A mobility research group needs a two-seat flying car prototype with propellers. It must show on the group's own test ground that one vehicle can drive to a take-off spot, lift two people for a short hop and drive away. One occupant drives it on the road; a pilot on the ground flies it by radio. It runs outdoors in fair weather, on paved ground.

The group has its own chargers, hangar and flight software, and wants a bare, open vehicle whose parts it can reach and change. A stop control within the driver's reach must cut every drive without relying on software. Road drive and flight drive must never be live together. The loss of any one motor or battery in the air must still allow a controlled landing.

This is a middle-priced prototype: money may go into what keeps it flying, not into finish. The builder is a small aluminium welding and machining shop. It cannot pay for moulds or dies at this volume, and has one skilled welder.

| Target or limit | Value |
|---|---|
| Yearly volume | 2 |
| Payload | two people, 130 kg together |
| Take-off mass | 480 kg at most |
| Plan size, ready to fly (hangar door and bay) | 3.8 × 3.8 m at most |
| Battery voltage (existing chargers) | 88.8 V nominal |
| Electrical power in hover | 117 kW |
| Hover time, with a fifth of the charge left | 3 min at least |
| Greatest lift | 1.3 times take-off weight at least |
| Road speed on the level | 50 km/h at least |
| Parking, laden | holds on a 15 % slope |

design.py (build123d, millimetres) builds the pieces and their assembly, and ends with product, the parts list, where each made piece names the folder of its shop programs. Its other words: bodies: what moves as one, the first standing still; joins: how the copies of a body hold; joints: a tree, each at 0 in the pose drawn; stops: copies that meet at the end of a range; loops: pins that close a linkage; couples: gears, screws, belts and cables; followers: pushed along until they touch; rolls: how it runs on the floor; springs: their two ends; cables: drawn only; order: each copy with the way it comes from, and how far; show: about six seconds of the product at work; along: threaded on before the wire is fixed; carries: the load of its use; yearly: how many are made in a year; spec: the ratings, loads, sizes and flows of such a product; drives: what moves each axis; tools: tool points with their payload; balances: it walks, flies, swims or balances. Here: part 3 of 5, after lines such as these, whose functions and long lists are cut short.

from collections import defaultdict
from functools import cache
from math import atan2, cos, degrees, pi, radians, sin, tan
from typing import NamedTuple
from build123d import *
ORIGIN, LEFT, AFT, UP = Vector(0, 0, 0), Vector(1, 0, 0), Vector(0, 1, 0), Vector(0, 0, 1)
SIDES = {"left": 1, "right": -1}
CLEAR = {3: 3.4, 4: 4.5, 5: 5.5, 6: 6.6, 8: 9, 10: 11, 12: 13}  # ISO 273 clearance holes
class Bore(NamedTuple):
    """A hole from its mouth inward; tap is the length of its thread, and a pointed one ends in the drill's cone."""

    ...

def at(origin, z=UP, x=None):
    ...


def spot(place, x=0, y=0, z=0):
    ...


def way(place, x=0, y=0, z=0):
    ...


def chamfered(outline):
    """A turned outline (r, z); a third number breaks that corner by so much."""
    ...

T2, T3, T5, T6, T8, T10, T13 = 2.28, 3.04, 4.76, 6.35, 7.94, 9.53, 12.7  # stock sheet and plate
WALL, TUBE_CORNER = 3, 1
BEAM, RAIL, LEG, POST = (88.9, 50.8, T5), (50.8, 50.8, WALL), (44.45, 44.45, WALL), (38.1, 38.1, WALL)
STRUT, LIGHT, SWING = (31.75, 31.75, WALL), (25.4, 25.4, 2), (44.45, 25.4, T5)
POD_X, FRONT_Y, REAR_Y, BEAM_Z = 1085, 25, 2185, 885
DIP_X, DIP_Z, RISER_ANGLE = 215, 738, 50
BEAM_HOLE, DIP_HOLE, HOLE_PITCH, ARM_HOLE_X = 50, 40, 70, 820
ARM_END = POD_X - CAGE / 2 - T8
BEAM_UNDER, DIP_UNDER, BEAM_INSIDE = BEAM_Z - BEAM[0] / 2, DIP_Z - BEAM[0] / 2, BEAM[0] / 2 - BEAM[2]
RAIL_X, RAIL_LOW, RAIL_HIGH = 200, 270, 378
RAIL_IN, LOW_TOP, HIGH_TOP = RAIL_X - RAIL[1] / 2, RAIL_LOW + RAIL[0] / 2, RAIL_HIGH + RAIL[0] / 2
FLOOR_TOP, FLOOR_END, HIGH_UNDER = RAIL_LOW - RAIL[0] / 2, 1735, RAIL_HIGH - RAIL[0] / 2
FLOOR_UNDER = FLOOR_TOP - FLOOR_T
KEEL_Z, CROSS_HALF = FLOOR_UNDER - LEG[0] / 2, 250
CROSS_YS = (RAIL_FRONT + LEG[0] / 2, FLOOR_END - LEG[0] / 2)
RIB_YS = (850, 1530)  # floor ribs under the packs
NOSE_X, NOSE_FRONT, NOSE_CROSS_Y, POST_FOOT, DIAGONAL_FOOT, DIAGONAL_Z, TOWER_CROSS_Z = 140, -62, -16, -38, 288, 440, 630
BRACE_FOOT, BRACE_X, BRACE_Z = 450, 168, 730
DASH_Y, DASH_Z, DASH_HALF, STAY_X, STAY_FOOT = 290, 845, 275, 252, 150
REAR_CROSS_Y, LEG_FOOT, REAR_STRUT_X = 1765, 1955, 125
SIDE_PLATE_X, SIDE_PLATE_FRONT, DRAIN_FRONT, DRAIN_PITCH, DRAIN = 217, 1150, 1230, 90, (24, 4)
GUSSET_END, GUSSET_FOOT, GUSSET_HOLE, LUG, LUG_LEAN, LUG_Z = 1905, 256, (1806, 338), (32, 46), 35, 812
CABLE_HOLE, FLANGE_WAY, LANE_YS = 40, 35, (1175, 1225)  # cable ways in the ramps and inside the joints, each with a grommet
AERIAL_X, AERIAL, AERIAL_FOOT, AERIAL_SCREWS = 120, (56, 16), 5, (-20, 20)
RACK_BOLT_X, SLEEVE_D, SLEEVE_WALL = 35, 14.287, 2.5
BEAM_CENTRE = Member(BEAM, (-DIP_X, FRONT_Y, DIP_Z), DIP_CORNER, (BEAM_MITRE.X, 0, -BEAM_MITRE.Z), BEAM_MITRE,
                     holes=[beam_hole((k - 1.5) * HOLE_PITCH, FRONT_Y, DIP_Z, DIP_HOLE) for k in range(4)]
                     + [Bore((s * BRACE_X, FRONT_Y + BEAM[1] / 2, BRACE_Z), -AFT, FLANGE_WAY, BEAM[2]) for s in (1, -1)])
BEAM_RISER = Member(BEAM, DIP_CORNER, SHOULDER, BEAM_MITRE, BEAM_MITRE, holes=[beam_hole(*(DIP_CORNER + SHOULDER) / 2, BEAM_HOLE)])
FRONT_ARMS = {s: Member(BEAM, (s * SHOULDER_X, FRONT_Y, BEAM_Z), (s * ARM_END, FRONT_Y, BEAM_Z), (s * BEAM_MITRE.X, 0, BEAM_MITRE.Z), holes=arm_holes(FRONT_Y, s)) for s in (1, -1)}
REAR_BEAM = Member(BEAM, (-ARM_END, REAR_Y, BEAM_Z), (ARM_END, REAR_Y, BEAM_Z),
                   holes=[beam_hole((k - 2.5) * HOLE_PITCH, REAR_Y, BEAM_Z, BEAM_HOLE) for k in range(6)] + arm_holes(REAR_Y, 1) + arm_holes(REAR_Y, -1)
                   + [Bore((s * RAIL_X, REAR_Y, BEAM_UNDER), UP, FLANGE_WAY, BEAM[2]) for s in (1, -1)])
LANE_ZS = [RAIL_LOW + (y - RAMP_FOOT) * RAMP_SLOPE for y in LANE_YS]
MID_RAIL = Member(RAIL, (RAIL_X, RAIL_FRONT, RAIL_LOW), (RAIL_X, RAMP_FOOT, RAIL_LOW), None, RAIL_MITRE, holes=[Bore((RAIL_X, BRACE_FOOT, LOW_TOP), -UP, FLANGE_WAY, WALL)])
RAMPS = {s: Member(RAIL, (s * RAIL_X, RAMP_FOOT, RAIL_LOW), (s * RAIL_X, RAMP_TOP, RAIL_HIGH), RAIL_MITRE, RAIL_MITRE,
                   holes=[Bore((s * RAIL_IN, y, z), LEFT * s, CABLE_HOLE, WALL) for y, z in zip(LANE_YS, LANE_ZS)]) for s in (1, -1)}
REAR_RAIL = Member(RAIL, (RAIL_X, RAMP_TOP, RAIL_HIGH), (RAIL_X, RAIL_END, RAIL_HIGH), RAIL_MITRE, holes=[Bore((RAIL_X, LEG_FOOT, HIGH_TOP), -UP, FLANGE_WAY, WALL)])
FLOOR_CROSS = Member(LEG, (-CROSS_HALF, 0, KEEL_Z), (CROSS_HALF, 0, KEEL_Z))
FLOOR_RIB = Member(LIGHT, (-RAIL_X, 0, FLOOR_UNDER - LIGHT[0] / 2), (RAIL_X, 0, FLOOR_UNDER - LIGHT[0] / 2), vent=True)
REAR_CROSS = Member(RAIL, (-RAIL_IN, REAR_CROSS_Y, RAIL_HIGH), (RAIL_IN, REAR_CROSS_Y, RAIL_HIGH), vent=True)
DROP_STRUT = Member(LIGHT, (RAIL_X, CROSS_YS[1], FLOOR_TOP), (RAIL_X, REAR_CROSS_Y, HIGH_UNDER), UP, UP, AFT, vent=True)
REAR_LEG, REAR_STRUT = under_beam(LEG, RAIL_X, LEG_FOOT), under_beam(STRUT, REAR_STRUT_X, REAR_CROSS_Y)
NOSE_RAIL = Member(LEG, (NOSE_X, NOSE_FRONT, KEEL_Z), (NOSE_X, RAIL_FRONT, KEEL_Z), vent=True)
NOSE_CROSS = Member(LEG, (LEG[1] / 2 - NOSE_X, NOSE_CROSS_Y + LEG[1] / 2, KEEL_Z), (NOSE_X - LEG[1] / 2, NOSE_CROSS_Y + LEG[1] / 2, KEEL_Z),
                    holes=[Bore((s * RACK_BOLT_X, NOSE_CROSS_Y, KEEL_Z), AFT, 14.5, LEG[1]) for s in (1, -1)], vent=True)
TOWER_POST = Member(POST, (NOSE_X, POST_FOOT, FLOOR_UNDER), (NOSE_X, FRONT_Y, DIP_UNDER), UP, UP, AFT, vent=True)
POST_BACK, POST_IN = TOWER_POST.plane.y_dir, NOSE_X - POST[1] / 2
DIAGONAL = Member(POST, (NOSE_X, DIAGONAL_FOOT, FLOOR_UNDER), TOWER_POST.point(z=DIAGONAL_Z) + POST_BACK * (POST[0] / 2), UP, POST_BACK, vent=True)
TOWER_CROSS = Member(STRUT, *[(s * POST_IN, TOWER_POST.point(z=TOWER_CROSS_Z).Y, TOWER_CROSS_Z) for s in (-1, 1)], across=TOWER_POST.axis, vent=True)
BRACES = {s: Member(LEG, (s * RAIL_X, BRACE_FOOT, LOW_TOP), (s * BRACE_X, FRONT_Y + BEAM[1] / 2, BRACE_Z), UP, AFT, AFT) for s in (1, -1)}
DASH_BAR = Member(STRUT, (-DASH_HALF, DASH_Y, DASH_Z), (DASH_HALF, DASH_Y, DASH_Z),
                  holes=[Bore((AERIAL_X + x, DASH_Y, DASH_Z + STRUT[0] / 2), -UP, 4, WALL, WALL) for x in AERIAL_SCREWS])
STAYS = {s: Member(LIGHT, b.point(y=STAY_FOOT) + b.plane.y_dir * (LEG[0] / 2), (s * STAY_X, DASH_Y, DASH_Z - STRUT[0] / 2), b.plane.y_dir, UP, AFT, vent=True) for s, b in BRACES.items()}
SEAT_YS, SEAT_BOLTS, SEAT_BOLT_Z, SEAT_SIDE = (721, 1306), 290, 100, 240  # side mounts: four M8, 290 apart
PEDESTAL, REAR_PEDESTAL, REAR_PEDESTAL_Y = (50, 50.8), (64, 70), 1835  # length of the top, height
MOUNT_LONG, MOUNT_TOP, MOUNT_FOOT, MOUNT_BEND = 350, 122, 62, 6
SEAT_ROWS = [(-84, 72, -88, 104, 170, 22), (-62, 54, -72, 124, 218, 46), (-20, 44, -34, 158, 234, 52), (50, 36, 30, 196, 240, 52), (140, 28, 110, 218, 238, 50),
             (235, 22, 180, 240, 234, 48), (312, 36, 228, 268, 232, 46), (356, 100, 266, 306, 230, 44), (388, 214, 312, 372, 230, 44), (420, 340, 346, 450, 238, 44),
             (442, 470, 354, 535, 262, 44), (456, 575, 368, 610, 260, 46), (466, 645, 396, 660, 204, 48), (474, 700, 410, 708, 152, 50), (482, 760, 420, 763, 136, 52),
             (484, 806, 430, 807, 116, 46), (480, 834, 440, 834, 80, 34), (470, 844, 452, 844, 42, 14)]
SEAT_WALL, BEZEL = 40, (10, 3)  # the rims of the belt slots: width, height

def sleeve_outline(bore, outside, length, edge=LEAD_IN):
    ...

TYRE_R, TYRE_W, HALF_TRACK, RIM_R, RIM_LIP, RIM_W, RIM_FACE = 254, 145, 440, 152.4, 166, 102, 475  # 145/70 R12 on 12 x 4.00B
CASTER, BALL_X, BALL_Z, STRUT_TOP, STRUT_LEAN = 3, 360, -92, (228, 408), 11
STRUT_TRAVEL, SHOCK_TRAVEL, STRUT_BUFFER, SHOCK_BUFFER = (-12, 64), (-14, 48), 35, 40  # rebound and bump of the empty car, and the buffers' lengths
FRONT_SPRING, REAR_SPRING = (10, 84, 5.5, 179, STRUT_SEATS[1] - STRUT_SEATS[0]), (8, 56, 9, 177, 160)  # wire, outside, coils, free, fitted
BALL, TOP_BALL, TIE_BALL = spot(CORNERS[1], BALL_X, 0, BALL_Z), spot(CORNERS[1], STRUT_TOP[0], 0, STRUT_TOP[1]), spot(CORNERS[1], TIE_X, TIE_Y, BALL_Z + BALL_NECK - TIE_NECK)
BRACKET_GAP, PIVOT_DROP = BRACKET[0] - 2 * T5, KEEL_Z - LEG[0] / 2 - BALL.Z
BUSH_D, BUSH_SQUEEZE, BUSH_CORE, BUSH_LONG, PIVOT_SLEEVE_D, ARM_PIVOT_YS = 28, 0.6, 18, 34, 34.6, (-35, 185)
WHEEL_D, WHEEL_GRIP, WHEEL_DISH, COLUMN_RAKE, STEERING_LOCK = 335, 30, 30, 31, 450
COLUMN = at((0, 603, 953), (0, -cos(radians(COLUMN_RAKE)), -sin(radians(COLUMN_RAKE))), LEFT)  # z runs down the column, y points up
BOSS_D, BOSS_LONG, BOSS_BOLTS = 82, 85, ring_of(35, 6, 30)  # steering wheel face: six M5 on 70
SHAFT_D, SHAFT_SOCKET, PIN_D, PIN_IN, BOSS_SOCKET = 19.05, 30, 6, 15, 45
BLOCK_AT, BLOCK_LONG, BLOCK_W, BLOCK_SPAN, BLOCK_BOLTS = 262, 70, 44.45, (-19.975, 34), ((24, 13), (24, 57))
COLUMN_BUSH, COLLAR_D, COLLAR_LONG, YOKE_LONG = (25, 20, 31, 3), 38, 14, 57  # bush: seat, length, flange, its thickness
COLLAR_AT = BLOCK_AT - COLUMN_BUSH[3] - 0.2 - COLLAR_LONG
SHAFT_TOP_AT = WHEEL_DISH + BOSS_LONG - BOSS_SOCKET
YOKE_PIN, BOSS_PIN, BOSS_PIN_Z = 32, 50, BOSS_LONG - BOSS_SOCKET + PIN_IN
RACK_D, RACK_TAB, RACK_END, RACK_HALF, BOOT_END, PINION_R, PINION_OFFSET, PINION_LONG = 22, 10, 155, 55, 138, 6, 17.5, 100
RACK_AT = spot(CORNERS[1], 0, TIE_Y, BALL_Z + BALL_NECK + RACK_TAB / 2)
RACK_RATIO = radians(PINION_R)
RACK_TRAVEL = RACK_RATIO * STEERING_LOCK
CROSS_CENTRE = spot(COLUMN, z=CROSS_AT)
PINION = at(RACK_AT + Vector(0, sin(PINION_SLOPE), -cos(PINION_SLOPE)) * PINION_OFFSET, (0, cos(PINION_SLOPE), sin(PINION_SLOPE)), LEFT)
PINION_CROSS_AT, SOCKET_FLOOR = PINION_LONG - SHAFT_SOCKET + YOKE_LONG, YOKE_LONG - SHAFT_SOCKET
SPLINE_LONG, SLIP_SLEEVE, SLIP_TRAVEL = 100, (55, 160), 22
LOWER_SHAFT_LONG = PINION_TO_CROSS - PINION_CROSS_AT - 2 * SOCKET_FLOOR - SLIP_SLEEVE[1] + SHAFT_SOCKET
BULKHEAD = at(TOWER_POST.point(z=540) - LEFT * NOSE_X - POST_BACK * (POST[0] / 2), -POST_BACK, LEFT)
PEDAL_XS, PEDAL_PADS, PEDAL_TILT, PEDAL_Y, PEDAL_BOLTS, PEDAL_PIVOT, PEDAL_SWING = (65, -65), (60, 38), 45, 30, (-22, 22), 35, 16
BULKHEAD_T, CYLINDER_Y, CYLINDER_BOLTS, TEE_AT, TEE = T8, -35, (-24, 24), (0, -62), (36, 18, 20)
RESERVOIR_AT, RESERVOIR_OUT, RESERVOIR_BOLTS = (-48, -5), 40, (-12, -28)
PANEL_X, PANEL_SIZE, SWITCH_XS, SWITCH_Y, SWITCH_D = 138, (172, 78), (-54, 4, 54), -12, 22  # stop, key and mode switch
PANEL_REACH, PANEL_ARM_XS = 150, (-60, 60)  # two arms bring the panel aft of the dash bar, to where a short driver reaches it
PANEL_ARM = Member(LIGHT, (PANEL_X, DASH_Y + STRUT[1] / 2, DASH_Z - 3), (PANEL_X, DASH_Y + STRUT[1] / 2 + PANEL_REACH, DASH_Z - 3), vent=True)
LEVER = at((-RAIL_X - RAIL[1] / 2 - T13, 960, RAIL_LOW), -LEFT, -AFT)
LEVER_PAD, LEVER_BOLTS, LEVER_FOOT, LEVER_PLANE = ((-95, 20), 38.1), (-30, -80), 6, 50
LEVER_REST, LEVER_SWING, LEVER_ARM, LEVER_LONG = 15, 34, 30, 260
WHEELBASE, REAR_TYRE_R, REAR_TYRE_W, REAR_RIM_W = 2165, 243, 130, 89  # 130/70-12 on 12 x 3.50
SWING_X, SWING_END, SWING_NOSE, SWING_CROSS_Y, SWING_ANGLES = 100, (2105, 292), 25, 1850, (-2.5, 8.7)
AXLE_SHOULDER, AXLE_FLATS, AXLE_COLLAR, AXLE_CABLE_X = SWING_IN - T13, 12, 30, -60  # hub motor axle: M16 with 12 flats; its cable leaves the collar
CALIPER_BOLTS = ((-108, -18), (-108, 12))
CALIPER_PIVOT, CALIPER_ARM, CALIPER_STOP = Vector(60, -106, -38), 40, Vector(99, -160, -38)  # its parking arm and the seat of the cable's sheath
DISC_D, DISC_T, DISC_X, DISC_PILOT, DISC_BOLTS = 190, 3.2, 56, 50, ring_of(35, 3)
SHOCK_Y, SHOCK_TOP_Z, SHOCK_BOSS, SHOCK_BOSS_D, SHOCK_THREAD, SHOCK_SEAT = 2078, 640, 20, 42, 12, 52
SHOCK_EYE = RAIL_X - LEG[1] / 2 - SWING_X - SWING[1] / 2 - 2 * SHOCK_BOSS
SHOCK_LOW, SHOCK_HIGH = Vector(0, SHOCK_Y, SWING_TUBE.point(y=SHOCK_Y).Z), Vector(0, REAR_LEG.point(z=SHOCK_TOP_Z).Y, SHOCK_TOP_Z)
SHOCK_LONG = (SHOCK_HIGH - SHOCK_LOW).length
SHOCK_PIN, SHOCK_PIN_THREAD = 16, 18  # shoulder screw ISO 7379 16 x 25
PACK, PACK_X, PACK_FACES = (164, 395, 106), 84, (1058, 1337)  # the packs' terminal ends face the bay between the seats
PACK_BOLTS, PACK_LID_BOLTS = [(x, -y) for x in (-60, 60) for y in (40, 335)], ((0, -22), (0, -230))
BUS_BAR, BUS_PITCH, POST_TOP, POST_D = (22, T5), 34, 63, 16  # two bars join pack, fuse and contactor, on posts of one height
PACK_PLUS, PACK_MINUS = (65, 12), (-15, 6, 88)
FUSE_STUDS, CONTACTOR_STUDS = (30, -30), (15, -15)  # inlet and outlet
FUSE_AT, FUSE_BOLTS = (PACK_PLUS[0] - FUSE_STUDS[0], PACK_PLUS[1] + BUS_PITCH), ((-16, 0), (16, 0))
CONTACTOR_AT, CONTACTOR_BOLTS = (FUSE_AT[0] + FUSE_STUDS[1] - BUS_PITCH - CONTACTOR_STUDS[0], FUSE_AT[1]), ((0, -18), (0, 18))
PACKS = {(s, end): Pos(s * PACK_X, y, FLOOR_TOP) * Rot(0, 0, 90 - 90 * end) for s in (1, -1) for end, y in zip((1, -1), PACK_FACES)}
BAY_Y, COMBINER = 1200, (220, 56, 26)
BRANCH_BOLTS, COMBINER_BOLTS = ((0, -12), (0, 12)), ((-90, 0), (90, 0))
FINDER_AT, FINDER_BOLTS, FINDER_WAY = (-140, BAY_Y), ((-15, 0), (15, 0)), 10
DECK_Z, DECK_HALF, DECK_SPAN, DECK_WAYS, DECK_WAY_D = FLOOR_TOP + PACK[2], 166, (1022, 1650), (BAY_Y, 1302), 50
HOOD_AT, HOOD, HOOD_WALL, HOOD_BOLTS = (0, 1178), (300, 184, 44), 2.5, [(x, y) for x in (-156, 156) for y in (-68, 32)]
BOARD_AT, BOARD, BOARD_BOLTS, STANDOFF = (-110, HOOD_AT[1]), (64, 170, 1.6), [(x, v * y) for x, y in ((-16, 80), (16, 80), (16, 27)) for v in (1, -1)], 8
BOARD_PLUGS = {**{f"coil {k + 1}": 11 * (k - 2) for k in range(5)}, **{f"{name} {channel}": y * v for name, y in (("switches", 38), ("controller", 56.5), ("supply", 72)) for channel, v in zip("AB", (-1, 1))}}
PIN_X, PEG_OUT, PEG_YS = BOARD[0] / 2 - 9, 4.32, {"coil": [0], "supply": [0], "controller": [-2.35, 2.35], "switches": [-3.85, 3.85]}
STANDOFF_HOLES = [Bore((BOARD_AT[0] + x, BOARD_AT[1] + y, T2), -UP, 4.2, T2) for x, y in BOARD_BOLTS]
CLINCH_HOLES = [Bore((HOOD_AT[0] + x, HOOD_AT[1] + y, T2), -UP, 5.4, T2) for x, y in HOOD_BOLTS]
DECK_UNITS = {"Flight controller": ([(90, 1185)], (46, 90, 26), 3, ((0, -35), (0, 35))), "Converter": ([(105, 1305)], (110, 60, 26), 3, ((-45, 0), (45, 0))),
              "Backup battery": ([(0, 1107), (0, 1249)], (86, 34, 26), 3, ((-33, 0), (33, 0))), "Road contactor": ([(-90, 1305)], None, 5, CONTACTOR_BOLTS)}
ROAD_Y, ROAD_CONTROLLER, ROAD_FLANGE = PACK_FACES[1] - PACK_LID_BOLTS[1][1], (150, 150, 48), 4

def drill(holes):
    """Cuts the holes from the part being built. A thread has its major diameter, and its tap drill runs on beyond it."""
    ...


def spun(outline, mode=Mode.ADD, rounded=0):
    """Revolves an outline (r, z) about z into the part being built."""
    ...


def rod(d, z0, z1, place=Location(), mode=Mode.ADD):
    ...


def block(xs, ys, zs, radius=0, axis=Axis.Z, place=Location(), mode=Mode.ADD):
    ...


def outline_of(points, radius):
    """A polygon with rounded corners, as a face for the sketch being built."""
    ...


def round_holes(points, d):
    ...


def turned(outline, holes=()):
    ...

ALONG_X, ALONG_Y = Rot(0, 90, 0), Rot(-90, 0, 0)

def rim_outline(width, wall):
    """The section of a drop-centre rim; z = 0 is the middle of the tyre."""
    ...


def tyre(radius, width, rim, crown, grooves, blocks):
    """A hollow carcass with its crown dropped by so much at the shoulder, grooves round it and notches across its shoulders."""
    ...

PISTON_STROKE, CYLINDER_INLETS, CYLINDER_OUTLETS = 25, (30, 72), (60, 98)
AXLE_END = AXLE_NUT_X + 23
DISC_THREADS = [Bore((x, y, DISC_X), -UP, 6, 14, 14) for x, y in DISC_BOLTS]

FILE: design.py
def make_hub_motor_stator():
    """The axle lies along z, its flats face x."""
    with BuildPart() as stator:
        half = [(0, AXLE_END), (8, AXLE_END), (8, AXLE_SHOULDER), (AXLE_COLLAR / 2, AXLE_SHOULDER), (AXLE_COLLAR / 2, 33.9), (20, 33.9), (20, 6), (84, 6), (84, 24), (112, 24)]
        spun(half + [(r, -z) for r, z in half[::-1]])
        for s in (1, -1):
            for v in (1, -1):
                block(sorted((v * AXLE_FLATS / 2, v * 9)), (-9, 9), sorted((s * AXLE_SHOULDER, s * AXLE_END)), mode=Mode.SUBTRACT)
    return stator.part


def make_hub_motor_rotor():
    seat, bore = RIM_R - 19, AXLE_COLLAR / 2 + 0.05
    with BuildPart() as rotor:
        spun([(bore, -42), (40, -42), (116, -36), (124, -30), (124, -9), (seat, -9), (seat, 9), (124, 9), (124, 30), (116, 36), (45, 42), (45, DISC_X), (DISC_PILOT / 2, DISC_X), (DISC_PILOT / 2, DISC_X + 3),
              (bore, DISC_X + 3), (bore, 34), (40, 34), (113, 29), (113, -29), (40, -34), (bore, -34)])
        drill(DISC_THREADS)
    return rotor.part


def make_rear_rim():
    return turned(rim_outline(REAR_RIM_W, 4))


def make_rear_tyre():
    return tyre(REAR_TYRE_R, REAR_TYRE_W, REAR_RIM_W, 20, (-13, 13), 24)


CALIPER_THREADS = [Bore((AXLE_SHOULDER, y, z), -LEFT, 8, 14, 14) for y, z in CALIPER_BOLTS]


def make_brake_caliper():
    """Its origin is the middle of the rear axle."""
    with BuildPart() as caliper:
        block((44, AXLE_SHOULDER), (-118, -72), (-30, 26), 9, Axis.X)
        block((DISC_X - 0.05, DISC_X + DISC_T + 0.05), (-DISC_D / 2 - 2, -70), (-40, 40), mode=Mode.SUBTRACT)
        x, y, z = CALIPER_STOP
        block((62, AXLE_SHOULDER), (-130, -117), (z - 4, -10))
        with BuildSketch(Plane.XY.offset(z)):
            add(outline_of([(62, -118), (62, -132), (x - 8, y - 5), (x + 8, y - 5), (x + 8, y + 5), (x - 6, y + 5), (AXLE_SHOULDER, -118)], 0))
        extrude(amount=4, both=True)
        drill([*CALIPER_THREADS, Bore((x, y - 5, z), AFT, 5.2, 10), Bore(CALIPER_PIVOT + UP * 4, UP, 12.1, 10)])
        rod(15, 11, 14.1, Pos(CALIPER_PIVOT), Mode.SUBTRACT)
    return caliper.part


def make_caliper_arm():
    """Its cam presses the pads without the fluid; its origin is on its pivot."""
    with BuildPart() as arm:
        with BuildSketch():
            with Locations((CALIPER_ARM / 2, 0)):
                SlotCenterToCenter(CALIPER_ARM, 16)
        extrude(amount=4, both=True)
        rod(12, 0, 14)
        rod(14.9, 11.1, 14)
    return arm.part


SHOCK_PISTON, SHOCK_NOSE = (205, 220), 130


def shock_eye(z):
    rod(30, -SHOCK_EYE / 2 + 0.1, SHOCK_EYE / 2 - 0.1, Pos(0, 0, z) * ALONG_X)
    rod(SHOCK_PIN + 0.05, -SHOCK_EYE, SHOCK_EYE, Pos(0, 0, z) * ALONG_X, Mode.SUBTRACT)


def make_shock_body():
    """z = 0 is the lower eye."""
    seat, low, high = SHOCK_SEAT + REAR_SPRING[4], SHOCK_PISTON[0] + SHOCK_TRAVEL[0], SHOCK_PISTON[1] + SHOCK_TRAVEL[1]
    with BuildPart() as body:
        spun([(6.05, SHOCK_NOSE), (18, SHOCK_NOSE), (18, seat - 6), (19, seat - 6), (19.5, seat), (29, seat), (29, seat + 6), (23, seat + 8), (23, seat + 20), (18, seat + 20), (18, SHOCK_LONG - 34), (9, SHOCK_LONG - 24),
              (9, SHOCK_LONG - 8), (0, SHOCK_LONG - 8), (0, high), (14.05, high), (14.05, low), (6.05, low)])
        shock_eye(SHOCK_LONG)
    return body.part


SHOCK_ROD_END = SHOCK_SEAT + 6
SHOCK_FOOT_THREADS = [Bore((0, 0, SHOCK_ROD_END), -UP, 10, 20, 20)]


def make_shock_rod():
    return turned([(0, SHOCK_ROD_END - 16), (5, SHOCK_ROD_END - 16), (5, SHOCK_ROD_END), (6, SHOCK_ROD_END), (6, SHOCK_PISTON[0]), (14, SHOCK_PISTON[0]), (14, SHOCK_PISTON[1]), (0, SHOCK_PISTON[1])])


def make_shock_foot():
    with BuildPart() as foot:
        spun([(0, 8), (9, 8), (9, SHOCK_SEAT - 16), (29, SHOCK_SEAT - 5), (29, SHOCK_SEAT), (19.5, SHOCK_SEAT), (19, SHOCK_ROD_END), (0, SHOCK_ROD_END)])
        shock_eye(0)
        drill(SHOCK_FOOT_THREADS)
    return foot.part


# ================================================================ seats
def seat_section(shell_y, shell_z, edge_y, edge_z, half, thick):
    """Half of a padded U, from the middle of the shell round the bolster to the middle of the cushion."""
    shell, reach = Vector(0, shell_y, shell_z), Vector(0, edge_y - shell_y, edge_z - shell_z)
    deep, wall = reach.length, min(SEAT_WALL, half * 0.3)
    hollow = deep - thick
    side = [(0.45 * half, 0.01 * deep), (0.8 * half, 0.1 * deep), (0.95 * half, 0.38 * deep), (half - 2, 0.76 * deep), (half - wall / 2, deep), (half - wall, thick + 0.72 * hollow),
            (0.92 * half - wall, thick + 0.3 * hollow), (0.74 * half - wall, thick + 0.05 * hollow), (0.35 * half, thick)]
    points = [shell + LEFT * x + reach * (t / deep) for x, t in ((0, 0), *side, (0, thick))]
    return Wire([Edge.make_spline(points, [LEFT * (0.45 * half), LEFT * (-0.35 * half)], parameters=list(range(len(points))), scale=False)])


def seat_shell():
    sections = [seat_section(*row) for row in SEAT_ROWS]
    skin = Shell.make_loft(sections).face()
    ends = [Face(Wire([wire.edge(), wire.edge().mirror(Plane.YZ)])) for wire in (sections[0], sections[-1])]
    return Solid(Shell([skin, skin.mirror(Plane.YZ), *ends])).fix()


SEAT_THREADS = [Bore((s * SEAT_SIDE, y, SEAT_BOLT_Z), LEFT * -s, 8, 18, 18) for s in (1, -1) for y in (0, SEAT_BOLTS)]


def harness_slots(margin):
    with BuildSketch(Plane.XZ.offset(-520)) as slots:
        for s in (1, -1):
            add(outline_of([(s * 36, 578), (s * 122, 578), (s * 88, 668), (s * 36, 668)], 14))
        if margin:
            offset(amount=margin)
    return extrude(slots.sketch, amount=170, mode=Mode.PRIVATE)


def lap_slots(margin):
    with BuildSketch(Plane.YZ) as slot:
        with Locations((232, 176)):
            SlotOverall(100 + 2 * margin, 36 + 2 * margin, rotation=32)
    return extrude(slot.sketch, amount=SEAT_SIDE + 20, both=True, mode=Mode.PRIVATE)


def make_seat():
    """A high-back bucket with cushions, and two harness slots and two lap belt slots with raised rims; its origin lies under the front bolts."""
    shell = seat_shell()
    with BuildPart() as seat:
        add(shell)
        for slots, across_wall in ((harness_slots, AFT), (lap_slots, LEFT)):
            for s in (1, -1):
                add(slots(BEZEL[0]) & shell.moved(Pos(across_wall * (s * BEZEL[1]))))
        for y, z, slope, half, length in ((-4, 96, -6, 165, 132), (160, 76, -6, 152, 190), (322, 160, 74, 128, 130), (358, 288, 75, 128, 126), (390, 418, 78, 128, 126)):
            block((-half, half), (-length / 2, length / 2), (-24, 22), 20, None, Pos(0, y, z) * Rot(slope, 0, 0))
        for s in (1, -1):
            for y in (0, SEAT_BOLTS):
                rod(36, *sorted((s * 192, s * SEAT_SIDE)), Pos(0, y, SEAT_BOLT_Z) * ALONG_X)
        add([harness_slots(0), lap_slots(0)], mode=Mode.SUBTRACT)
        drill(SEAT_THREADS)
    return seat.part


def seat_mount_face():
    """The upright of a seat mount, along the car and up from the foot's underside."""
    with BuildSketch() as upright:
        add(outline_of([(-MOUNT_LONG / 2, -30), (MOUNT_LONG / 2, -30), (MOUNT_LONG / 2, 60), (MOUNT_LONG / 2 - 10, MOUNT_TOP), (10 - MOUNT_LONG / 2, MOUNT_TOP), (-MOUNT_LONG / 2, 60)], 16))
        round_holes([(s * SEAT_BOLTS / 2, SEAT_BOLT_Z) for s in (1, -1)], CLEAR[8])
        with Locations((0, 44)):
            SlotOverall(220, 30, mode=Mode.SUBTRACT)
        with Locations((0, MOUNT_BEND + T5)):
            Rectangle(2 * MOUNT_LONG, 100, align=(Align.CENTER, Align.MAX), mode=Mode.SUBTRACT)
    return upright.sketch


def make_seat_mount():
    """An angle whose upright has its inner face on x = 0, and whose foot points inboard."""
    with BuildPart() as mount:
        with BuildSketch(Plane.XZ) as angle:
            with Locations((-MOUNT_BEND, MOUNT_BEND + T5)):
                Circle(MOUNT_BEND + T5)
                Circle(MOUNT_BEND, mode=Mode.SUBTRACT)
                Rectangle(20, 20, align=(Align.MIN, Align.MAX), mode=Mode.INTERSECT)
            with Locations((-MOUNT_FOOT, 0)):
                Rectangle(MOUNT_FOOT - MOUNT_BEND, T5, align=Align.MIN)
        extrude(amount=MOUNT_LONG / 2, both=True)
        extrude(Plane.YZ * seat_mount_face(), amount=T5, dir=LEFT)
        drill([Bore((RAIL_X - SEAT_SIDE, s * SEAT_BOLTS / 2, T5), -UP, CLEAR[8], T5) for s in (1, -1)])
    return mount.part


# ================================================================ supply and avionics
def sockets(points, z, d, depth):
    return [Bore((x, y, z), UP if z == 0 else -UP, d, depth, depth) for x, y in points]


PACK_THREADS = sockets(PACK_BOLTS, 0, 6, 12) + sockets(PACK_LID_BOLTS, PACK[2], 5, 12) + sockets([PACK_PLUS], POST_TOP, 8, 14)
FUSE_THREADS = sockets(FUSE_BOLTS, 0, 5, 12) + sockets([(x, 0) for x in FUSE_STUDS], POST_TOP, 8, 14)
CONTACTOR_THREADS = sockets(CONTACTOR_BOLTS, 0, 5, 12) + sockets([(CONTACTOR_STUDS[0], 0)], POST_TOP, 8, 14)
FINDER_THREADS, COMBINER_THREADS, STUD_Z = sockets(FINDER_BOLTS, 0, 3, 8), sockets(COMBINER_BOLTS, 0, 5, 12), POST_TOP - 7


def make_battery_pack():
    """Its origin is the foot of its terminal end; the charging socket and the service plug's handle are sunk in the other."""
    with BuildPart() as pack:
        block((-PACK[0] / 2, PACK[0] / 2), (-PACK[1], 0), (0, PACK[2]), 6, Axis.Y)
        block((PACK_PLUS[0] - 11, PACK_PLUS[0] + 11), (-1, PACK_PLUS[1] + 10), (POST_TOP - 20, POST_TOP))
        rod(20, -1, PACK_MINUS[1], Pos(PACK_MINUS[0], 0, PACK_MINUS[2]) * ALONG_Y)
        block((-20, 30), (-PACK[1], 18 - PACK[1]), (20, 70), 6, Axis.Y, mode=Mode.SUBTRACT)
        block((-10, 20), (-PACK[1], 19 - PACK[1]), (40, 50), 3, Axis.Y)
        drill([*PACK_THREADS, Bore((58, -PACK[1], 50), AFT, 24, 12)])
    return pack.part


def make_bus_bar():
    with BuildPart() as bar:
        with BuildSketch():
            with Locations((BUS_PITCH / 2, 0)):
                RectangleRounded(BUS_PITCH + BUS_BAR[0], BUS_BAR[0], 4)
            round_holes([(0, 0), (BUS_PITCH, 0)], CLEAR[8])
        extrude(amount=BUS_BAR[1])
    return bar.part


def make_fuse():
    with BuildPart() as fuse:
        block((-42, 42), (-16, 16), (0, 34), 5)
        rod(28, -20, 20, Pos(0, 0, 44) * ALONG_X)
        for x in FUSE_STUDS:
            rod(POST_D, 30, POST_TOP, Pos(x, 0))
        drill(FUSE_THREADS)
    return fuse.part


BRANCH_THREADS, BRANCH_STUD = sockets(BRANCH_BOLTS, 0, 5, 12), (24, 28)  # stud: from the middle, height of its lug


def make_branch_fuse():
    with BuildPart() as holder:
        block((-11, 11), (-35, 35), (0, 20), 4)
        rod(14, -15, 15, Pos(0, 0, 23) * ALONG_Y)
        for s in (1, -1):
            rod(12, 18, BRANCH_STUD[1] + 4, Pos(0, s * BRANCH_STUD[0]))
        drill(BRANCH_THREADS)
    return holder.part


def contactor(threads):
    with BuildPart() as unit:
        spun(chamfered([(0, 0), (28, 0), (28, 46, 4), (0, 46)]))
        for x in CONTACTOR_STUDS:
            rod(POST_D, 44, POST_TOP, Pos(x, 0))
        drill(threads)
    return unit.part


def make_contactor():
    return contactor(CONTACTOR_THREADS)


def make_road_contactor():
    return contactor(unit_threads("Road contactor"))


def make_combiner():
    """Four fused diodes and a common minus, cooled by the floor."""
    long, wide, high = COMBINER
    with BuildPart() as unit:
        block((-long / 2, long / 2), (-wide / 2, wide / 2), (0, high), 3)
        drill(COMBINER_THREADS)
    return unit.part


def make_aerial_unit():
    with BuildPart() as unit:
        spun(chamfered([(0, 0), (AERIAL[0] / 2, 0), (AERIAL[0] / 2, AERIAL[1], 3), (0, AERIAL[1])]))
        drill([Bore((x, 0, AERIAL[1]), -UP, d, depth) for x in AERIAL_SCREWS for d, depth in ((8, AERIAL[1] - AERIAL_FOOT), (CLEAR[4], AERIAL[1]))])
    return unit.part


def make_range_finder():
    with BuildPart() as finder:
        block((-21, 21), (-9, 9), (0, 14), 4)
        for x in (-7, 7):
            rod(11, 14, 18, Pos(x, 0))
        drill(FINDER_THREADS)
    return finder.part

DECK_BOLTS, ROAD_BOLTS = [spot(pack, *PACK_LID_BOLTS[0]) for pack in PACKS.values()], [(s * PACK_X, ROAD_Y) for s in (1, -1)]


def unit_screws(name):
    centres, size, d, screws = DECK_UNITS[name]
    return [(x + dx, y + dy) for x, y in centres for dx, dy in screws]


def unit_threads(name):
    _, size, d, screws = DECK_UNITS[name]
    return sockets(screws, 0, d, 10)


def make_deck():
    """Lid of the contactor bay, and tray for the avionics."""
    with BuildPart() as deck:
        with BuildSketch():
            with Locations((0, sum(DECK_SPAN) / 2)):
                RectangleRounded(2 * DECK_HALF, DECK_SPAN[1] - DECK_SPAN[0], 10)
            round_holes(DECK_BOLTS + ROAD_BOLTS, CLEAR[5])
            round_holes([(0, y) for y in DECK_WAYS], DECK_WAY_D)
            for name, (_, size, d, screws) in DECK_UNITS.items():
                round_holes(unit_screws(name), CLEAR[d])
        extrude(amount=T2)
        drill(STANDOFF_HOLES + CLINCH_HOLES)
    return deck.part


def deck_unit(name, fins=0):
    _, (long, wide, high), d, screws = DECK_UNITS[name]
    with BuildPart() as unit:
        block((-long / 2, long / 2), (-wide / 2, wide / 2), (0, high), 4)
        if fins:
            with Locations((0, 0, high)), GridLocations(long / (fins + 1), 0, fins, 1):
                Box(long / (fins + 1) / 2, wide, high / 2, mode=Mode.SUBTRACT)
        drill(unit_threads(name))
    return unit.part


def make_flight_controller():
    return deck_unit("Flight controller")


def make_converter():
    return deck_unit("Converter", 9)


def make_backup_battery():
    return deck_unit("Backup battery")


MOTOR_PLUG = Vector(-45, ROAD_CONTROLLER[1] / 2 + 22, 25)


def make_road_controller():
    """The hub motor's keyed plug goes into its back, behind the seat."""
    wide, long, high = ROAD_CONTROLLER
    with BuildPart() as unit:
        block((-wide / 2, wide / 2), (-long / 2, long / 2), (0, high), 4)
        block((MOTOR_PLUG.X - 16, MOTOR_PLUG.X + 16), (0, MOTOR_PLUG.Y), (MOTOR_PLUG.Z - 11, MOTOR_PLUG.Z + 11), 4, Axis.Y)
        block((-PACK_X - 10, PACK_X + 10), (-30, 30), (0, ROAD_FLANGE), 4)
        with Locations((0, 0, high)), GridLocations(13, 0, 11, 1):
            Box(7, long, 20, mode=Mode.SUBTRACT)
        drill([Bore((s * PACK_X, 0, ROAD_FLANGE), -UP, CLEAR[5], ROAD_FLANGE) for s in (1, -1)])
    return unit.part


def make_avionics_hood():
    """No cable passes it. With the seats in place it lifts 45 mm and comes out sideways."""
    long, wide, high = HOOD
    with BuildPart() as hood:
        for inset, mode in ((0, Mode.ADD), (HOOD_WALL, Mode.SUBTRACT)):
            block((inset - long / 2, long / 2 - inset), (inset - wide / 2, wide / 2 - inset), (-high, high - inset), 10 - inset, None, mode=mode)
        split(bisect_by=Plane.XY)
        for x, y in HOOD_BOLTS:
            block(sorted((x * (long / 2 - 1) / abs(x), x * (abs(x) + 7) / abs(x))), (y - 8, y + 8), (0, 4))
        drill([Bore((x, y, 4), -UP, CLEAR[4], 4) for x, y in HOOD_BOLTS])
        with Locations((-long / 2, 0, 20), (long / 2, 0, 20)), GridLocations(0, 12, 1, 7):
            Box(10, 4, 18, mode=Mode.SUBTRACT)
    return hood.part


def make_interlock_board():
    with BuildPart() as board:
        with BuildSketch():
            Rectangle(*BOARD[:2])
            round_holes(BOARD_BOLTS, 3.2)
            round_holes([(PIN_X + PEG_OUT, y + dy) for name, y in BOARD_PLUGS.items() for dy in PEG_YS[name.split()[0]]], 3)
        extrude(amount=BOARD[2])
    return board.part


def grommet(hole, wall, lip=2):
    inside, outside = hole / 2 - lip, hole / 2 + lip
    return turned([(inside, -1.5), (outside, -1.5), (outside, 0), (hole / 2, 0), (hole / 2, wall), (outside, wall), (outside, wall + 1.5), (inside, wall + 1.5)])


def make_beam_grommet():
    return grommet(FLANGE_WAY, BEAM[2], 1.5)


def make_rail_grommet():
    return grommet(CABLE_HOLE, WALL)


def make_foot_grommet():
    return grommet(FLANGE_WAY, WALL, 1.5)


def make_deck_grommet():
    return grommet(DECK_WAY_D, T2)


# ================================================================ standard parts
SCREW_HEADS = {"ISO4762": {3: (5.5, 3), 4: (7, 4), 5: (8.5, 5), 6: (10, 6), 8: (13, 8), 10: (16, 10), 12: (18, 12)},
               "ISO7380": {3: (5.7, 1.65), 4: (7.6, 2.2), 5: (9.5, 2.75), 6: (10.5, 3.3), 8: (14, 4.4), 10: (17.5, 5.5)}}
HEX_HEADS, WASHER_M8 = {8: (13, 5.3), 12: (18, 7.5)}, 1.6
NUTS = {"ISO7040 M6": (10, 5.2, 7), "ISO7040 M8": (13, 6.8, 9.2), "ISO7040 M10": (16, 8.4, 11.4), "ISO7040 M12": (18, 10.8, 14.4), "ISO10511 M16": (24, 14.8, 19.6),
        "ISO10511 M16x1.5": (24, 14.8, 19.6), "ISO10511 M20x1.5": (30, 18, 24), "ISO4035 M10x1.5": (16, 5, 5), "ISO4035 M10x1.25": (16, 5, 5)}  # flats, hexagon, overall


def hexagon(flats, z0, z1, mode=Mode.ADD):
    with BuildSketch(Plane.XY.offset(z0)) as section:
        RegularPolygon(flats / 2, 6, major_radius=False)
    extrude(section.sketch, amount=z1 - z0, mode=mode)


@cache
def standard(name):
    """A screw, nut, washer or standoff by its name."""
    kind, size = name.split()
    d, *rest = [float(v) for v in size.lstrip("M").split("x")]
    with BuildPart() as piece:
        if kind in SCREW_HEADS:
            across, high = SCREW_HEADS[kind][d]
            crown = [(across / 2, high * 0.9), (across * 0.45, high)] if kind == "ISO4762" else [(across / 2, high * 0.2), (across * 0.4, high * 0.7), (across * 0.26, high)]
            spun([(0, -rest[0]), (d / 2 - 0.5, -rest[0]), (d / 2, 0.5 - rest[0]), (d / 2, 0), (across / 2, 0), *crown, (0, high)])
            hexagon(d * (0.8 if kind == "ISO4762" else 0.6), high * 0.45, high, Mode.SUBTRACT)
        elif kind == "ISO4017":
            flats, high = HEX_HEADS[d]
            hexagon(flats, 0, high)
            spun(chamfered([(0, -rest[0]), (d / 2, -rest[0], 0.6), (d / 2, 0), (0, 0)]))
        elif name in NUTS:
            flats, high, overall = NUTS[name]
            hexagon(flats, 0, high)
            rod(flats * 0.9, 0, overall)
            rod(d, 0, overall, mode=Mode.SUBTRACT)
        elif name == "ISO7089 M8":
            spun(sleeve_outline(8.4, 16, WASHER_M8, 0.1))
        elif name == "CLINCH M4":
            spun([(2, -0.9), (2.7, -0.9), (2.7, 0), (3.95, 0), (3.95, 2), (2, 2)])
        elif kind == "STANDOFF":
            rod(4.2, 0, rest[0])
            rod(d, 0, rest[0], mode=Mode.SUBTRACT)
        else:
            spun(pin_outline(d, -rest[0], 0))
    return piece.part


def pin_outline(d, z0, z1):
    return chamfered([(0, z0), (d / 2, z0, 0.6), (d / 2, z1, 0.6), (0, z1)])


def make_yoke_pin():
    return turned(pin_outline(PIN_D, -YOKE_PIN / 2, YOKE_PIN / 2))


def make_boss_pin():
    return turned(pin_outline(PIN_D, -BOSS_PIN / 2, BOSS_PIN / 2))


def make_shoulder_screw():
    with BuildPart() as screw:
        tip = -SHOCK_EYE - SHOCK_PIN_THREAD
        spun(chamfered([(0, tip), (SHOCK_THREAD / 2, tip, 0.6), (SHOCK_THREAD / 2, -SHOCK_EYE), (SHOCK_PIN / 2, -SHOCK_EYE), (SHOCK_PIN / 2, 0), (12, 0), (12, 11, 1), (0, 11)]))
        hexagon(8, 4.5, 11, Mode.SUBTRACT)
    return screw.part


def bearing_ring(bearing, outer):
    """The outer ring is drawn with the balls and seals."""
    bore, outside, width, inner = bearing
    race = [(inner / 2, 0), (inner / 2, 0.35 * width), (inner / 2 - 0.8, width / 2), (inner / 2, 0.65 * width), (inner / 2, width)]
    seat = outside / 2 if outer else bore / 2
    return turned(chamfered([*[(r + 0.03 * outer, z) for r, z in race], (seat, width, 0.3), (seat, 0, 0.3)]))


# ================================================================ where each copy goes, what holds it, and in which order
places, bodies, joins, order = defaultdict(list), defaultdict(list, frame=[]), [], []
joints, loops, couples, springs, drives, stops = [], [], [], [], [], []


def copy(piece, place=Location(), body="frame"):
    places[piece].append(place)
    bodies[body].append(f"{piece}-{len(places[piece])}")
    return bodies[body][-1]


def put(names, way_in=None, travel=60):
    step = {"put": [names] if isinstance(names, str) else list(names)}
    return step if way_in is None else {**step, "from": Vector(way_in).normalized(), "travel": travel}


def group(name, steps, way_in, travel):
    """Built on the bench, then fitted as one."""
    return [{"group": name, "steps": steps}, put("@" + name, way_in, travel)]


def join(kind, name, *others):
    joins.extend([name, other, kind] for other in others)
    return name


def weld(piece, place, to, way_in=UP, travel=80, body="frame", steps=order):
    """TIG welds a new copy to those named."""
    name = join("weld", copy(piece, place, body), *to)
    steps.append(put(name, way_in, travel))
    return name


def fasten(size, seats, way_in, body="frame"):
    """Screws or nuts that bear at those seats and come from that way."""
    # Each screw without a lock nut is set with threadlocker, which isn't listed under the joins
    return put([copy(size, at(seat, way_in), body) for seat in seats], way_in, 30 + (float(size.partition("x")[2]) if size[:7] in SCREW_HEADS else 0))


def bolt(screw, nut, seats, way_in, grip, body="frame"):
    return [fasten(screw, seats, way_in, body), fasten(nut, [seat - way_in * grip for seat in seats], -way_in, body)]


def joint(name, kind, on, moves, point, axis, span=None, **more):
    joints.append({"name": name, "type": kind, "on": on, "moves": moves, "at": point, "axis": axis, **({"range": span} if span else {}), **more})


def bearing(name, place, inner_body, outer_body, housing):
    """The outer ring is pressed into its housing; a nut clamps the inner one."""
    rings = [copy(f"{name} inner ring", place, inner_body), copy(f"{name} outer ring", place, outer_body)]
    join("press", rings[1], housing)
    return rings


def pivot_bush(centre, axis, sleeve, body):
    rings = [copy(piece, at(centre - axis * (BRACKET_GAP / 2), axis), on) for piece, on in (("Bush core", "frame"), ("Bush rubber", body))]
    join("press", rings[1], sleeve)
    return put(rings, axis, 50)


def across(s, member):
    """The place of a left-hand member on side s."""
    return Pos((s - 1) * member.a.X, 0, 0) * member.place


def upright(x):
    """The place of a plate that is drawn in (y, z), with its right face at x."""
    return at((x, 0, 0), LEFT, AFT)


# ---------------------------------------------------------------- the frame, welded in a jig
floor = copy("Floor", Pos(0, 0, FLOOR_UNDER))
order.append(put(floor))
crosses = [weld("Floor cross", Pos(0, y, 0) * FLOOR_CROSS.place, [floor], -UP) for y in CROSS_YS]
for y in RIB_YS:
    rib = weld("Floor rib", Pos(0, y, 0) * FLOOR_RIB.place, [floor], -UP)
    for s in (1, -1):
        weld("Rib cap", at((s * RAIL_X, y, FLOOR_RIB.a.Z), LEFT * s, AFT), [rib], LEFT * s)
mid_rail, rear_rail, nose_rail, post, brace, stay, leg, rear_strut = ({} for _ in range(8))
for side, s in SIDES.items():
    mid_rail[s] = weld("Mid rail", across(s, MID_RAIL), [floor])
    ramp = weld(f"{side.title()} ramp", RAMPS[s].place, [mid_rail[s]])
    rear_rail[s] = weld("Rear rail", across(s, REAR_RAIL), [ramp])
    drop_strut = weld("Drop strut", across(s, DROP_STRUT), [floor, rear_rail[s]], LEFT * s)
    weld("Rail gusset", upright(s * (RAIL_X + (LIGHT[1] - T3) / 2) - T3 / 2), [drop_strut, rear_rail[s]], LEFT * s)
    weld("Side plate", upright(s * (SIDE_PLATE_X + T3 / 2) - T3 / 2), [floor, ramp, rear_rail[s]], LEFT * s)
    nose_rail[s] = weld("Nose rail", across(s, NOSE_RAIL), crosses[:1], -AFT)
    weld("Nose cap", at((s * NOSE_X, NOSE_FRONT, KEEL_Z), -AFT, LEFT), [nose_rail[s]], -AFT)
weld("Heel plate", Pos(0, 0, FLOOR_UNDER - T5), [*nose_rail.values(), crosses[0]])
weld("Lever pad", LEVER, [mid_rail[-1]], -LEFT)
rear_cross = weld("Rear cross", REAR_CROSS.place, rear_rail.values())
nose_cross = weld("Nose cross", NOSE_CROSS.place, nose_rail.values())
for s in (1, -1):
    weld("Crush sleeve", at((s * RACK_BOLT_X, NOSE_CROSS_Y, KEEL_Z), AFT), [nose_cross], -AFT)
    post[s] = weld("Tower post", across(s, TOWER_POST), [nose_rail[s]])
    weld("Diagonal", across(s, DIAGONAL), [nose_rail[s], post[s]], UP + AFT)
    for y in ARM_PIVOT_YS:
        weld("Pivot bracket", at((s * NOSE_X, y, KEEL_Z - LEG[0] / 2), -UP, LEFT), [nose_rail[s]], -UP)
    weld("Pivot bracket", at((s * SWING_X, REAR_CROSS_Y, HIGH_UNDER), -UP, AFT), [rear_cross], -UP, 60)
    rear_strut[s] = weld("Rear strut", across(s, REAR_STRUT), [rear_cross])
    for y in (SEAT_YS[0], SEAT_YS[0] + SEAT_BOLTS):
        weld("Pedestal", Pos(s * RAIL_X, y, LOW_TOP), [mid_rail[s]])
    weld("Rear pedestal", Pos(s * RAIL_X, REAR_PEDESTAL_Y, HIGH_TOP), [rear_rail[s]], LEFT * s)
    weld("Seat bar", Pos(s * RAIL_X, SEAT_YS[1], HIGH_TOP), [rear_rail[s]])
weld("Tower cross", TOWER_CROSS.place, post.values(), -POST_BACK)
weld("Bulkhead", BULKHEAD, post.values(), -POST_BACK)
beam_centre = weld("Beam centre", BEAM_CENTRE.place, post.values())
rear_beam = weld("Rear beam", REAR_BEAM.place, rear_strut.values())


def lug(s, member, prop):
    screw = member.point(z=LUG_Z)
    face = s * (screw.X + member.section[1] / 2 + T5)
    weld("Beam lug", Pos(0, screw.Y, LUG_Z) * upright(face - (s + 1) * T5 / 2), [prop, rear_beam], LEFT * s, 20)
    order.append(fasten("ISO7380 M6x8", [(face, screw.Y, LUG_Z)], LEFT * s))


for side, s in SIDES.items():
    lug(s, REAR_STRUT, rear_strut[s])
    leg[s] = weld("Rear leg", across(s, REAR_LEG), [rear_rail[s], rear_beam], LEFT * s)
    lug(s, REAR_LEG, leg[s])
    weld("Shock boss", at(SHOCK_HIGH + LEFT * s * (RAIL_X - LEG[1] / 2), LEFT * -s), [leg[s]], LEFT * -s, 30)
    half_turn = Pos(0, FRONT_Y, 0) * Rot(0, 0, 90 - 90 * s) * Pos(0, -FRONT_Y, 0)
    riser = weld("Beam riser", half_turn * BEAM_RISER.place, [beam_centre], LEFT * s)
    front_arm = weld("Front arm" if s > 0 else "Right front arm", FRONT_ARMS[s].place, [riser], LEFT * s)
    weld("Strut plate", Pos(s * TOP_BALL.X, TOP_BALL.Y, DIP_UNDER - T10) * Rot(0, 0, 90 - 90 * s), [beam_centre], -UP)
    for y, arm in ((FRONT_Y, front_arm), (REAR_Y, rear_beam)):
        weld("Arm flange", at((s * ARM_END, y, BEAM_Z), LEFT * s, AFT), [arm], LEFT * s)
    brace[s] = weld(f"{side.title()} brace", BRACES[s].place, [mid_rail[s], beam_centre], UP + AFT)
    stay[s] = weld(f"{side.title()} stay", STAYS[s].place, [brace[s]], BRACES[s].plane.y_dir)
dash_bar = copy("Dash bar", DASH_BAR.place)
dash = [put(dash_bar)]
for s in (1, -1):
    weld("Column cheek", upright(s * (BLOCK_W + T5) / 2 - T5 / 2), [dash_bar], LEFT * s, DASH_HALF, steps=dash)
    weld("Dash cap", at((s * DASH_HALF, DASH_Y, DASH_Z), LEFT * s, AFT), [dash_bar], LEFT * s, steps=dash)
PANEL = at((PANEL_X, DASH_Y + STRUT[1] / 2 + PANEL_REACH, DASH_Z - 28), AFT, -LEFT)
panel_arms = [weld("Panel arm", Pos(x, 0, 0) * PANEL_ARM.place, [dash_bar], AFT, steps=dash) for x in PANEL_ARM_XS]
panel = weld("Switch panel", PANEL, panel_arms, AFT, steps=dash)
join("weld", dash_bar, *stay.values())
order += group("dash", dash, UP, 120)

# ---------------------------------------------------------------- a grommet in every hole that the power cables pass, fitted after welding
# Those inside the joints go in through the rails' open ends and the beams' lightening holes, where a hand then feeds the cables round the turn.
rail_caps = []
for s in (1, -1):
    order += [put(copy("Rail grommet", at((s * RAIL_IN, y, z), LEFT * s)), LEFT * -s, 20) for y, z in zip(LANE_YS, LANE_ZS)]
    for rail, foot, end, v in ((mid_rail[s], BRACE_FOOT, MID_RAIL.a, -1), (rear_rail[s], LEG_FOOT, REAR_RAIL.b, 1)):
        order.append({"put": [copy("Foot grommet", Pos(s * RAIL_X, foot, end.Z + RAIL[0] / 2 - WALL))], "path": [UP * -20, AFT * (end.Y - foot + 40 * v)]})
        rail_caps.append(put(join("press", copy("Rail cap", at((s * RAIL_X, end.Y, end.Z), AFT * v, LEFT)), rail), AFT * v, 20))
    order.append({"put": [copy("Beam grommet", Pos(s * RAIL_X, REAR_Y, BEAM_UNDER))], "path": [UP * (BEAM[0] / 2 - BEAM[2] / 2), LEFT * s * (2.5 * HOLE_PITCH - RAIL_X), AFT * 60]})
    order.append({"put": [copy("Beam grommet", at((s * BRACE_X, FRONT_Y + BEAM[1] / 2, BRACE_Z), -AFT))], "path": [AFT * -20, (s * (1.5 * HOLE_PITCH - BRACE_X), 0, DIP_Z - BRACE_Z), AFT * -60]})

# ---------------------------------------------------------------- pedals
THROUGH_COCKPIT = [AFT * 750, UP * 800]
CYLINDER = BULKHEAD * Pos(PEDAL_XS[0], CYLINDER_Y, BULKHEAD_T)
RESERVOIR, BRAKE_TEE = BULKHEAD * Pos(*RESERVOIR_AT, BULKHEAD_T + RESERVOIR_OUT) * ALONG_Y, BULKHEAD * Pos(*TEE_AT, BULKHEAD_T)
piston = copy("Master piston", CYLINDER, "piston")
order += [put([copy("Master cylinder", CYLINDER), piston], -POST_BACK), fasten("ISO4762 M6x16", [spot(CYLINDER, x, 0, -BULKHEAD_T) for x in CYLINDER_BOLTS], POST_BACK)]
for name, x in zip(("Brake", "Accelerator"), PEDAL_XS):
    place, body = BULKHEAD * Pos(x, PEDAL_Y, 0) * Rot(180, 0, 0), f"{name.lower()} pedal"
    unit = [copy(f"{name} bracket", place), copy(f"{name} pedal", place, body)]
    order += [{"put": unit, "path": THROUGH_COCKPIT}, fasten("ISO7380 M6x16", [spot(BULKHEAD, x, PEDAL_Y + y, BULKHEAD_T) for y in PEDAL_BOLTS], -POST_BACK)]
    joint(body, "hinge", "frame", body, spot(place, z=PEDAL_PIVOT), -LEFT, [0, PEDAL_SWING], holds_by=unit)  # held up by the unit's own return spring
order += [put([copy("Fluid reservoir", RESERVOIR), copy("Reservoir cap", RESERVOIR)], -POST_BACK), put(copy("Brake tee", BRAKE_TEE), -POST_BACK),
          fasten("ISO4762 M6x16", [spot(BULKHEAD, *TEE_AT), *[spot(RESERVOIR, 0, RESERVOIR_OUT + BULKHEAD_T, z) for z in RESERVOIR_BOLTS]], POST_BACK)]
joint("brake piston", "slide", "frame", "piston", CYLINDER.position, -POST_BACK, [0, PISTON_STROKE])
followers = [{"joint": "brake piston", "between": [piston, "Brake pedal-1"], "toward": -1}]

# ---------------------------------------------------------------- steering
RACK, WHEEL_TURN = Pos(RACK_AT), "steering wheel"
down_column, up_pinion = way(COLUMN, z=1), way(PINION, z=1)
rack_housing, rack_bar, pinion = copy("Rack housing", RACK), copy("Rack bar", RACK * Rot(-CASTER, 0, 0), "rack"), copy("Rack pinion", PINION, "pinion")
boots = [copy("Rack boot", at(RACK_AT + LEFT * s * RACK_HALF, LEFT * s)) for s in (1, -1)]
springs += [{"copy": boot, "from": ["frame", RACK_AT + LEFT * s * RACK_HALF], "to": ["rack", RACK_AT + LEFT * s * BOOT_END]} for boot, s in zip(boots, (1, -1))]
order += [put([rack_housing, rack_bar, pinion, *boots], -AFT, 200), fasten("ISO4762 M8x60", [(s * RACK_BOLT_X, NOSE_CROSS_Y + LEG[1], KEEL_Z) for s in (1, -1)], AFT)]

PINION_CROSS, UNDER_SHAFT = spot(PINION, z=PINION_CROSS_AT), way(PINION, y=1)
PINION_YOKE, SHAFT_YOKE = at(PINION_CROSS, -up_pinion, LEFT), at(PINION_CROSS, up_pinion, UNDER_SHAFT)
LOWER_YOKE, UPPER_YOKE = at(CROSS_CENTRE, -up_pinion, UNDER_SHAFT), at(CROSS_CENTRE, -down_column, LEFT)
LOWER_SHAFT, SLIP_COUPLING, YOKE_PIN_Z = SHAFT_YOKE * Pos(0, 0, SOCKET_FLOOR), LOWER_YOKE * Pos(0, 0, SOCKET_FLOOR), SOCKET_FLOOR + PIN_IN
lower_shaft, spline = copy("Lower shaft", LOWER_SHAFT, "lower shaft"), copy("Slip spline", SLIP_COUPLING, "slip")
upper_shaft = copy("Upper shaft", COLUMN * Pos(0, 0, SHAFT_TOP_AT), WHEEL_TURN)


def cross_pin(shaft, centre, axis, body, piece="Yoke pin"):
    return put(join("press", copy(piece, at(centre, axis), body), shaft), axis, 70)


pinion_joint = [copy("Joint yoke", PINION_YOKE, "pinion"), copy("Joint cross", at(PINION_CROSS, up_pinion, LEFT), "lower cross"), copy("Joint yoke", SHAFT_YOKE, "lower shaft")]
order += [{"put": pinion_joint, "path": [up_pinion * 35, *THROUGH_COCKPIT]}, cross_pin(pinion, spot(PINION_YOKE, z=YOKE_PIN_Z), LEFT, "pinion"),
          {"put": [lower_shaft], "path": [up_pinion * 35, *THROUGH_COCKPIT]}, cross_pin(lower_shaft, spot(SHAFT_YOKE, z=YOKE_PIN_Z), -UNDER_SHAFT, "lower shaft"),
          put([copy("Slip sleeve", SLIP_COUPLING, "lower shaft"), spline], up_pinion, 36), cross_pin(lower_shaft, spot(LOWER_SHAFT, z=LOWER_SHAFT_LONG - PIN_IN), UNDER_SHAFT, "lower shaft"),
          put([copy("Joint yoke", LOWER_YOKE, "slip"), copy("Joint cross", at(CROSS_CENTRE, up_pinion, LEFT), "cross"), copy("Joint yoke", UPPER_YOKE, WHEEL_TURN)], up_pinion, 36),
          cross_pin(spline, spot(LOWER_YOKE, z=YOKE_PIN_Z), UNDER_SHAFT, "slip")]
column_block = copy("Column block", COLUMN * Pos(0, 0, BLOCK_AT))
bushes = [join("press", copy("Column bush", at(spot(COLUMN, z=z), down_column * v)), column_block) for z, v in ((BLOCK_AT - COLUMN_BUSH[3], 1), (BLOCK_AT + BLOCK_LONG + COLUMN_BUSH[3], -1))]
order += group("column block", [put(column_block), put(bushes[0], -down_column), put(bushes[1], down_column)], -down_column, 100)
# These screws come from the right, as the switch panel's arms stand in their way on the left
order += bolt("ISO4762 M6x65", "ISO7040 M6", [spot(COLUMN, -BLOCK_W / 2 - T5, y, BLOCK_AT + z) for y, z in BLOCK_BOLTS], -LEFT, BLOCK_W + 2 * T5)
steering_rim = copy("Steering rim", COLUMN, WHEEL_TURN)
order += [put(upper_shaft, -down_column, 130), cross_pin(upper_shaft, spot(UPPER_YOKE, z=YOKE_PIN_Z), LEFT, WHEEL_TURN),
          put(copy("Column collar", COLUMN * Pos(0, 0, COLLAR_AT), WHEEL_TURN), -down_column, COLLAR_AT),
          fasten("ISO4026 M6x10", [spot(COLUMN, 0, SHAFT_D / 2 + 10, COLLAR_AT + COLLAR_LONG / 2)], way(COLUMN, y=1), WHEEL_TURN),
          put(copy("Steering boss", COLUMN * Pos(0, 0, WHEEL_DISH), WHEEL_TURN), -down_column), cross_pin(upper_shaft, spot(COLUMN, z=SHAFT_TOP_AT + PIN_IN), LEFT, WHEEL_TURN, "Boss pin"),
          put([steering_rim, copy("Steering spokes", COLUMN, WHEEL_TURN)], -down_column),
          fasten("ISO7380 M5x16", [spot(COLUMN, x, y, WHEEL_DISH - 4) for x, y in BOSS_BOLTS], -down_column, WHEEL_TURN)]
joint("steering", "hinge", "frame", WHEEL_TURN, COLUMN.position, down_column, [-STEERING_LOCK, STEERING_LOCK], holds_by="hand")
joint("universal joint", "hinge", WHEEL_TURN, "cross", CROSS_CENTRE, LEFT)
joint("pinion", "hinge", "frame", "pinion", PINION.position, -up_pinion)
joint("lower cross", "hinge", "pinion", "lower cross", PINION_CROSS, LEFT)
joint("lower yoke", "hinge", "lower cross", "lower shaft", PINION_CROSS, UNDER_SHAFT)
joint("slip", "slide", "lower shaft", "slip", CROSS_CENTRE, up_pinion, [-SLIP_TRAVEL, SLIP_TRAVEL])
joint("rack", "slide", "frame", "rack", RACK_AT, LEFT, [-RACK_TRAVEL, RACK_TRAVEL])
loops += [{"between": ["cross", "slip"], "at": spot(LOWER_YOKE, x=x), "axis": UNDER_SHAFT} for x in (-19, 19)]
couples.append({"follows": "rack", "drive": "pinion", "ratio": -RACK_RATIO, "between": [rack_bar, pinion], "unit": True})
stops += [{"joint": "steering", "at": v * STEERING_LOCK, "between": [rack_bar, rack_housing]} for v in (1, -1)]

# ---------------------------------------------------------------- switches, aerials and parking lever
SWITCH_PLACES = {name: PANEL * Pos(x, SWITCH_Y, T3) for name, x in zip(("Stop button", "Key switch", "Mode switch"), SWITCH_XS)}
order += [put([copy(name, place) for name, place in SWITCH_PLACES.items()], AFT, 45), put([copy("Panel nut", place * Pos(0, 0, -T3 - 6)) for place in SWITCH_PLACES.values()], -AFT, 40)]
AERIAL_UNIT = Pos(AERIAL_X, DASH_Y, DASH_Z + STRUT[0] / 2)
order += [put(copy("Aerial unit", AERIAL_UNIT), UP), fasten("ISO4762 M4x10", [spot(AERIAL_UNIT, x, 0, AERIAL_FOOT) for x in AERIAL_SCREWS], UP)]
parking = [copy("Parking bracket", LEVER), copy("Parking lever", LEVER, "parking lever")]
joint("parking lever", "hinge", "frame", "parking lever", spot(LEVER, z=LEVER_PLANE), -LEFT, [0, LEVER_SWING], holds_by=parking)  # by the unit's own ratchet

# ---------------------------------------------------------------- front corners
ARM_SWING = [-3.2, 16.8]
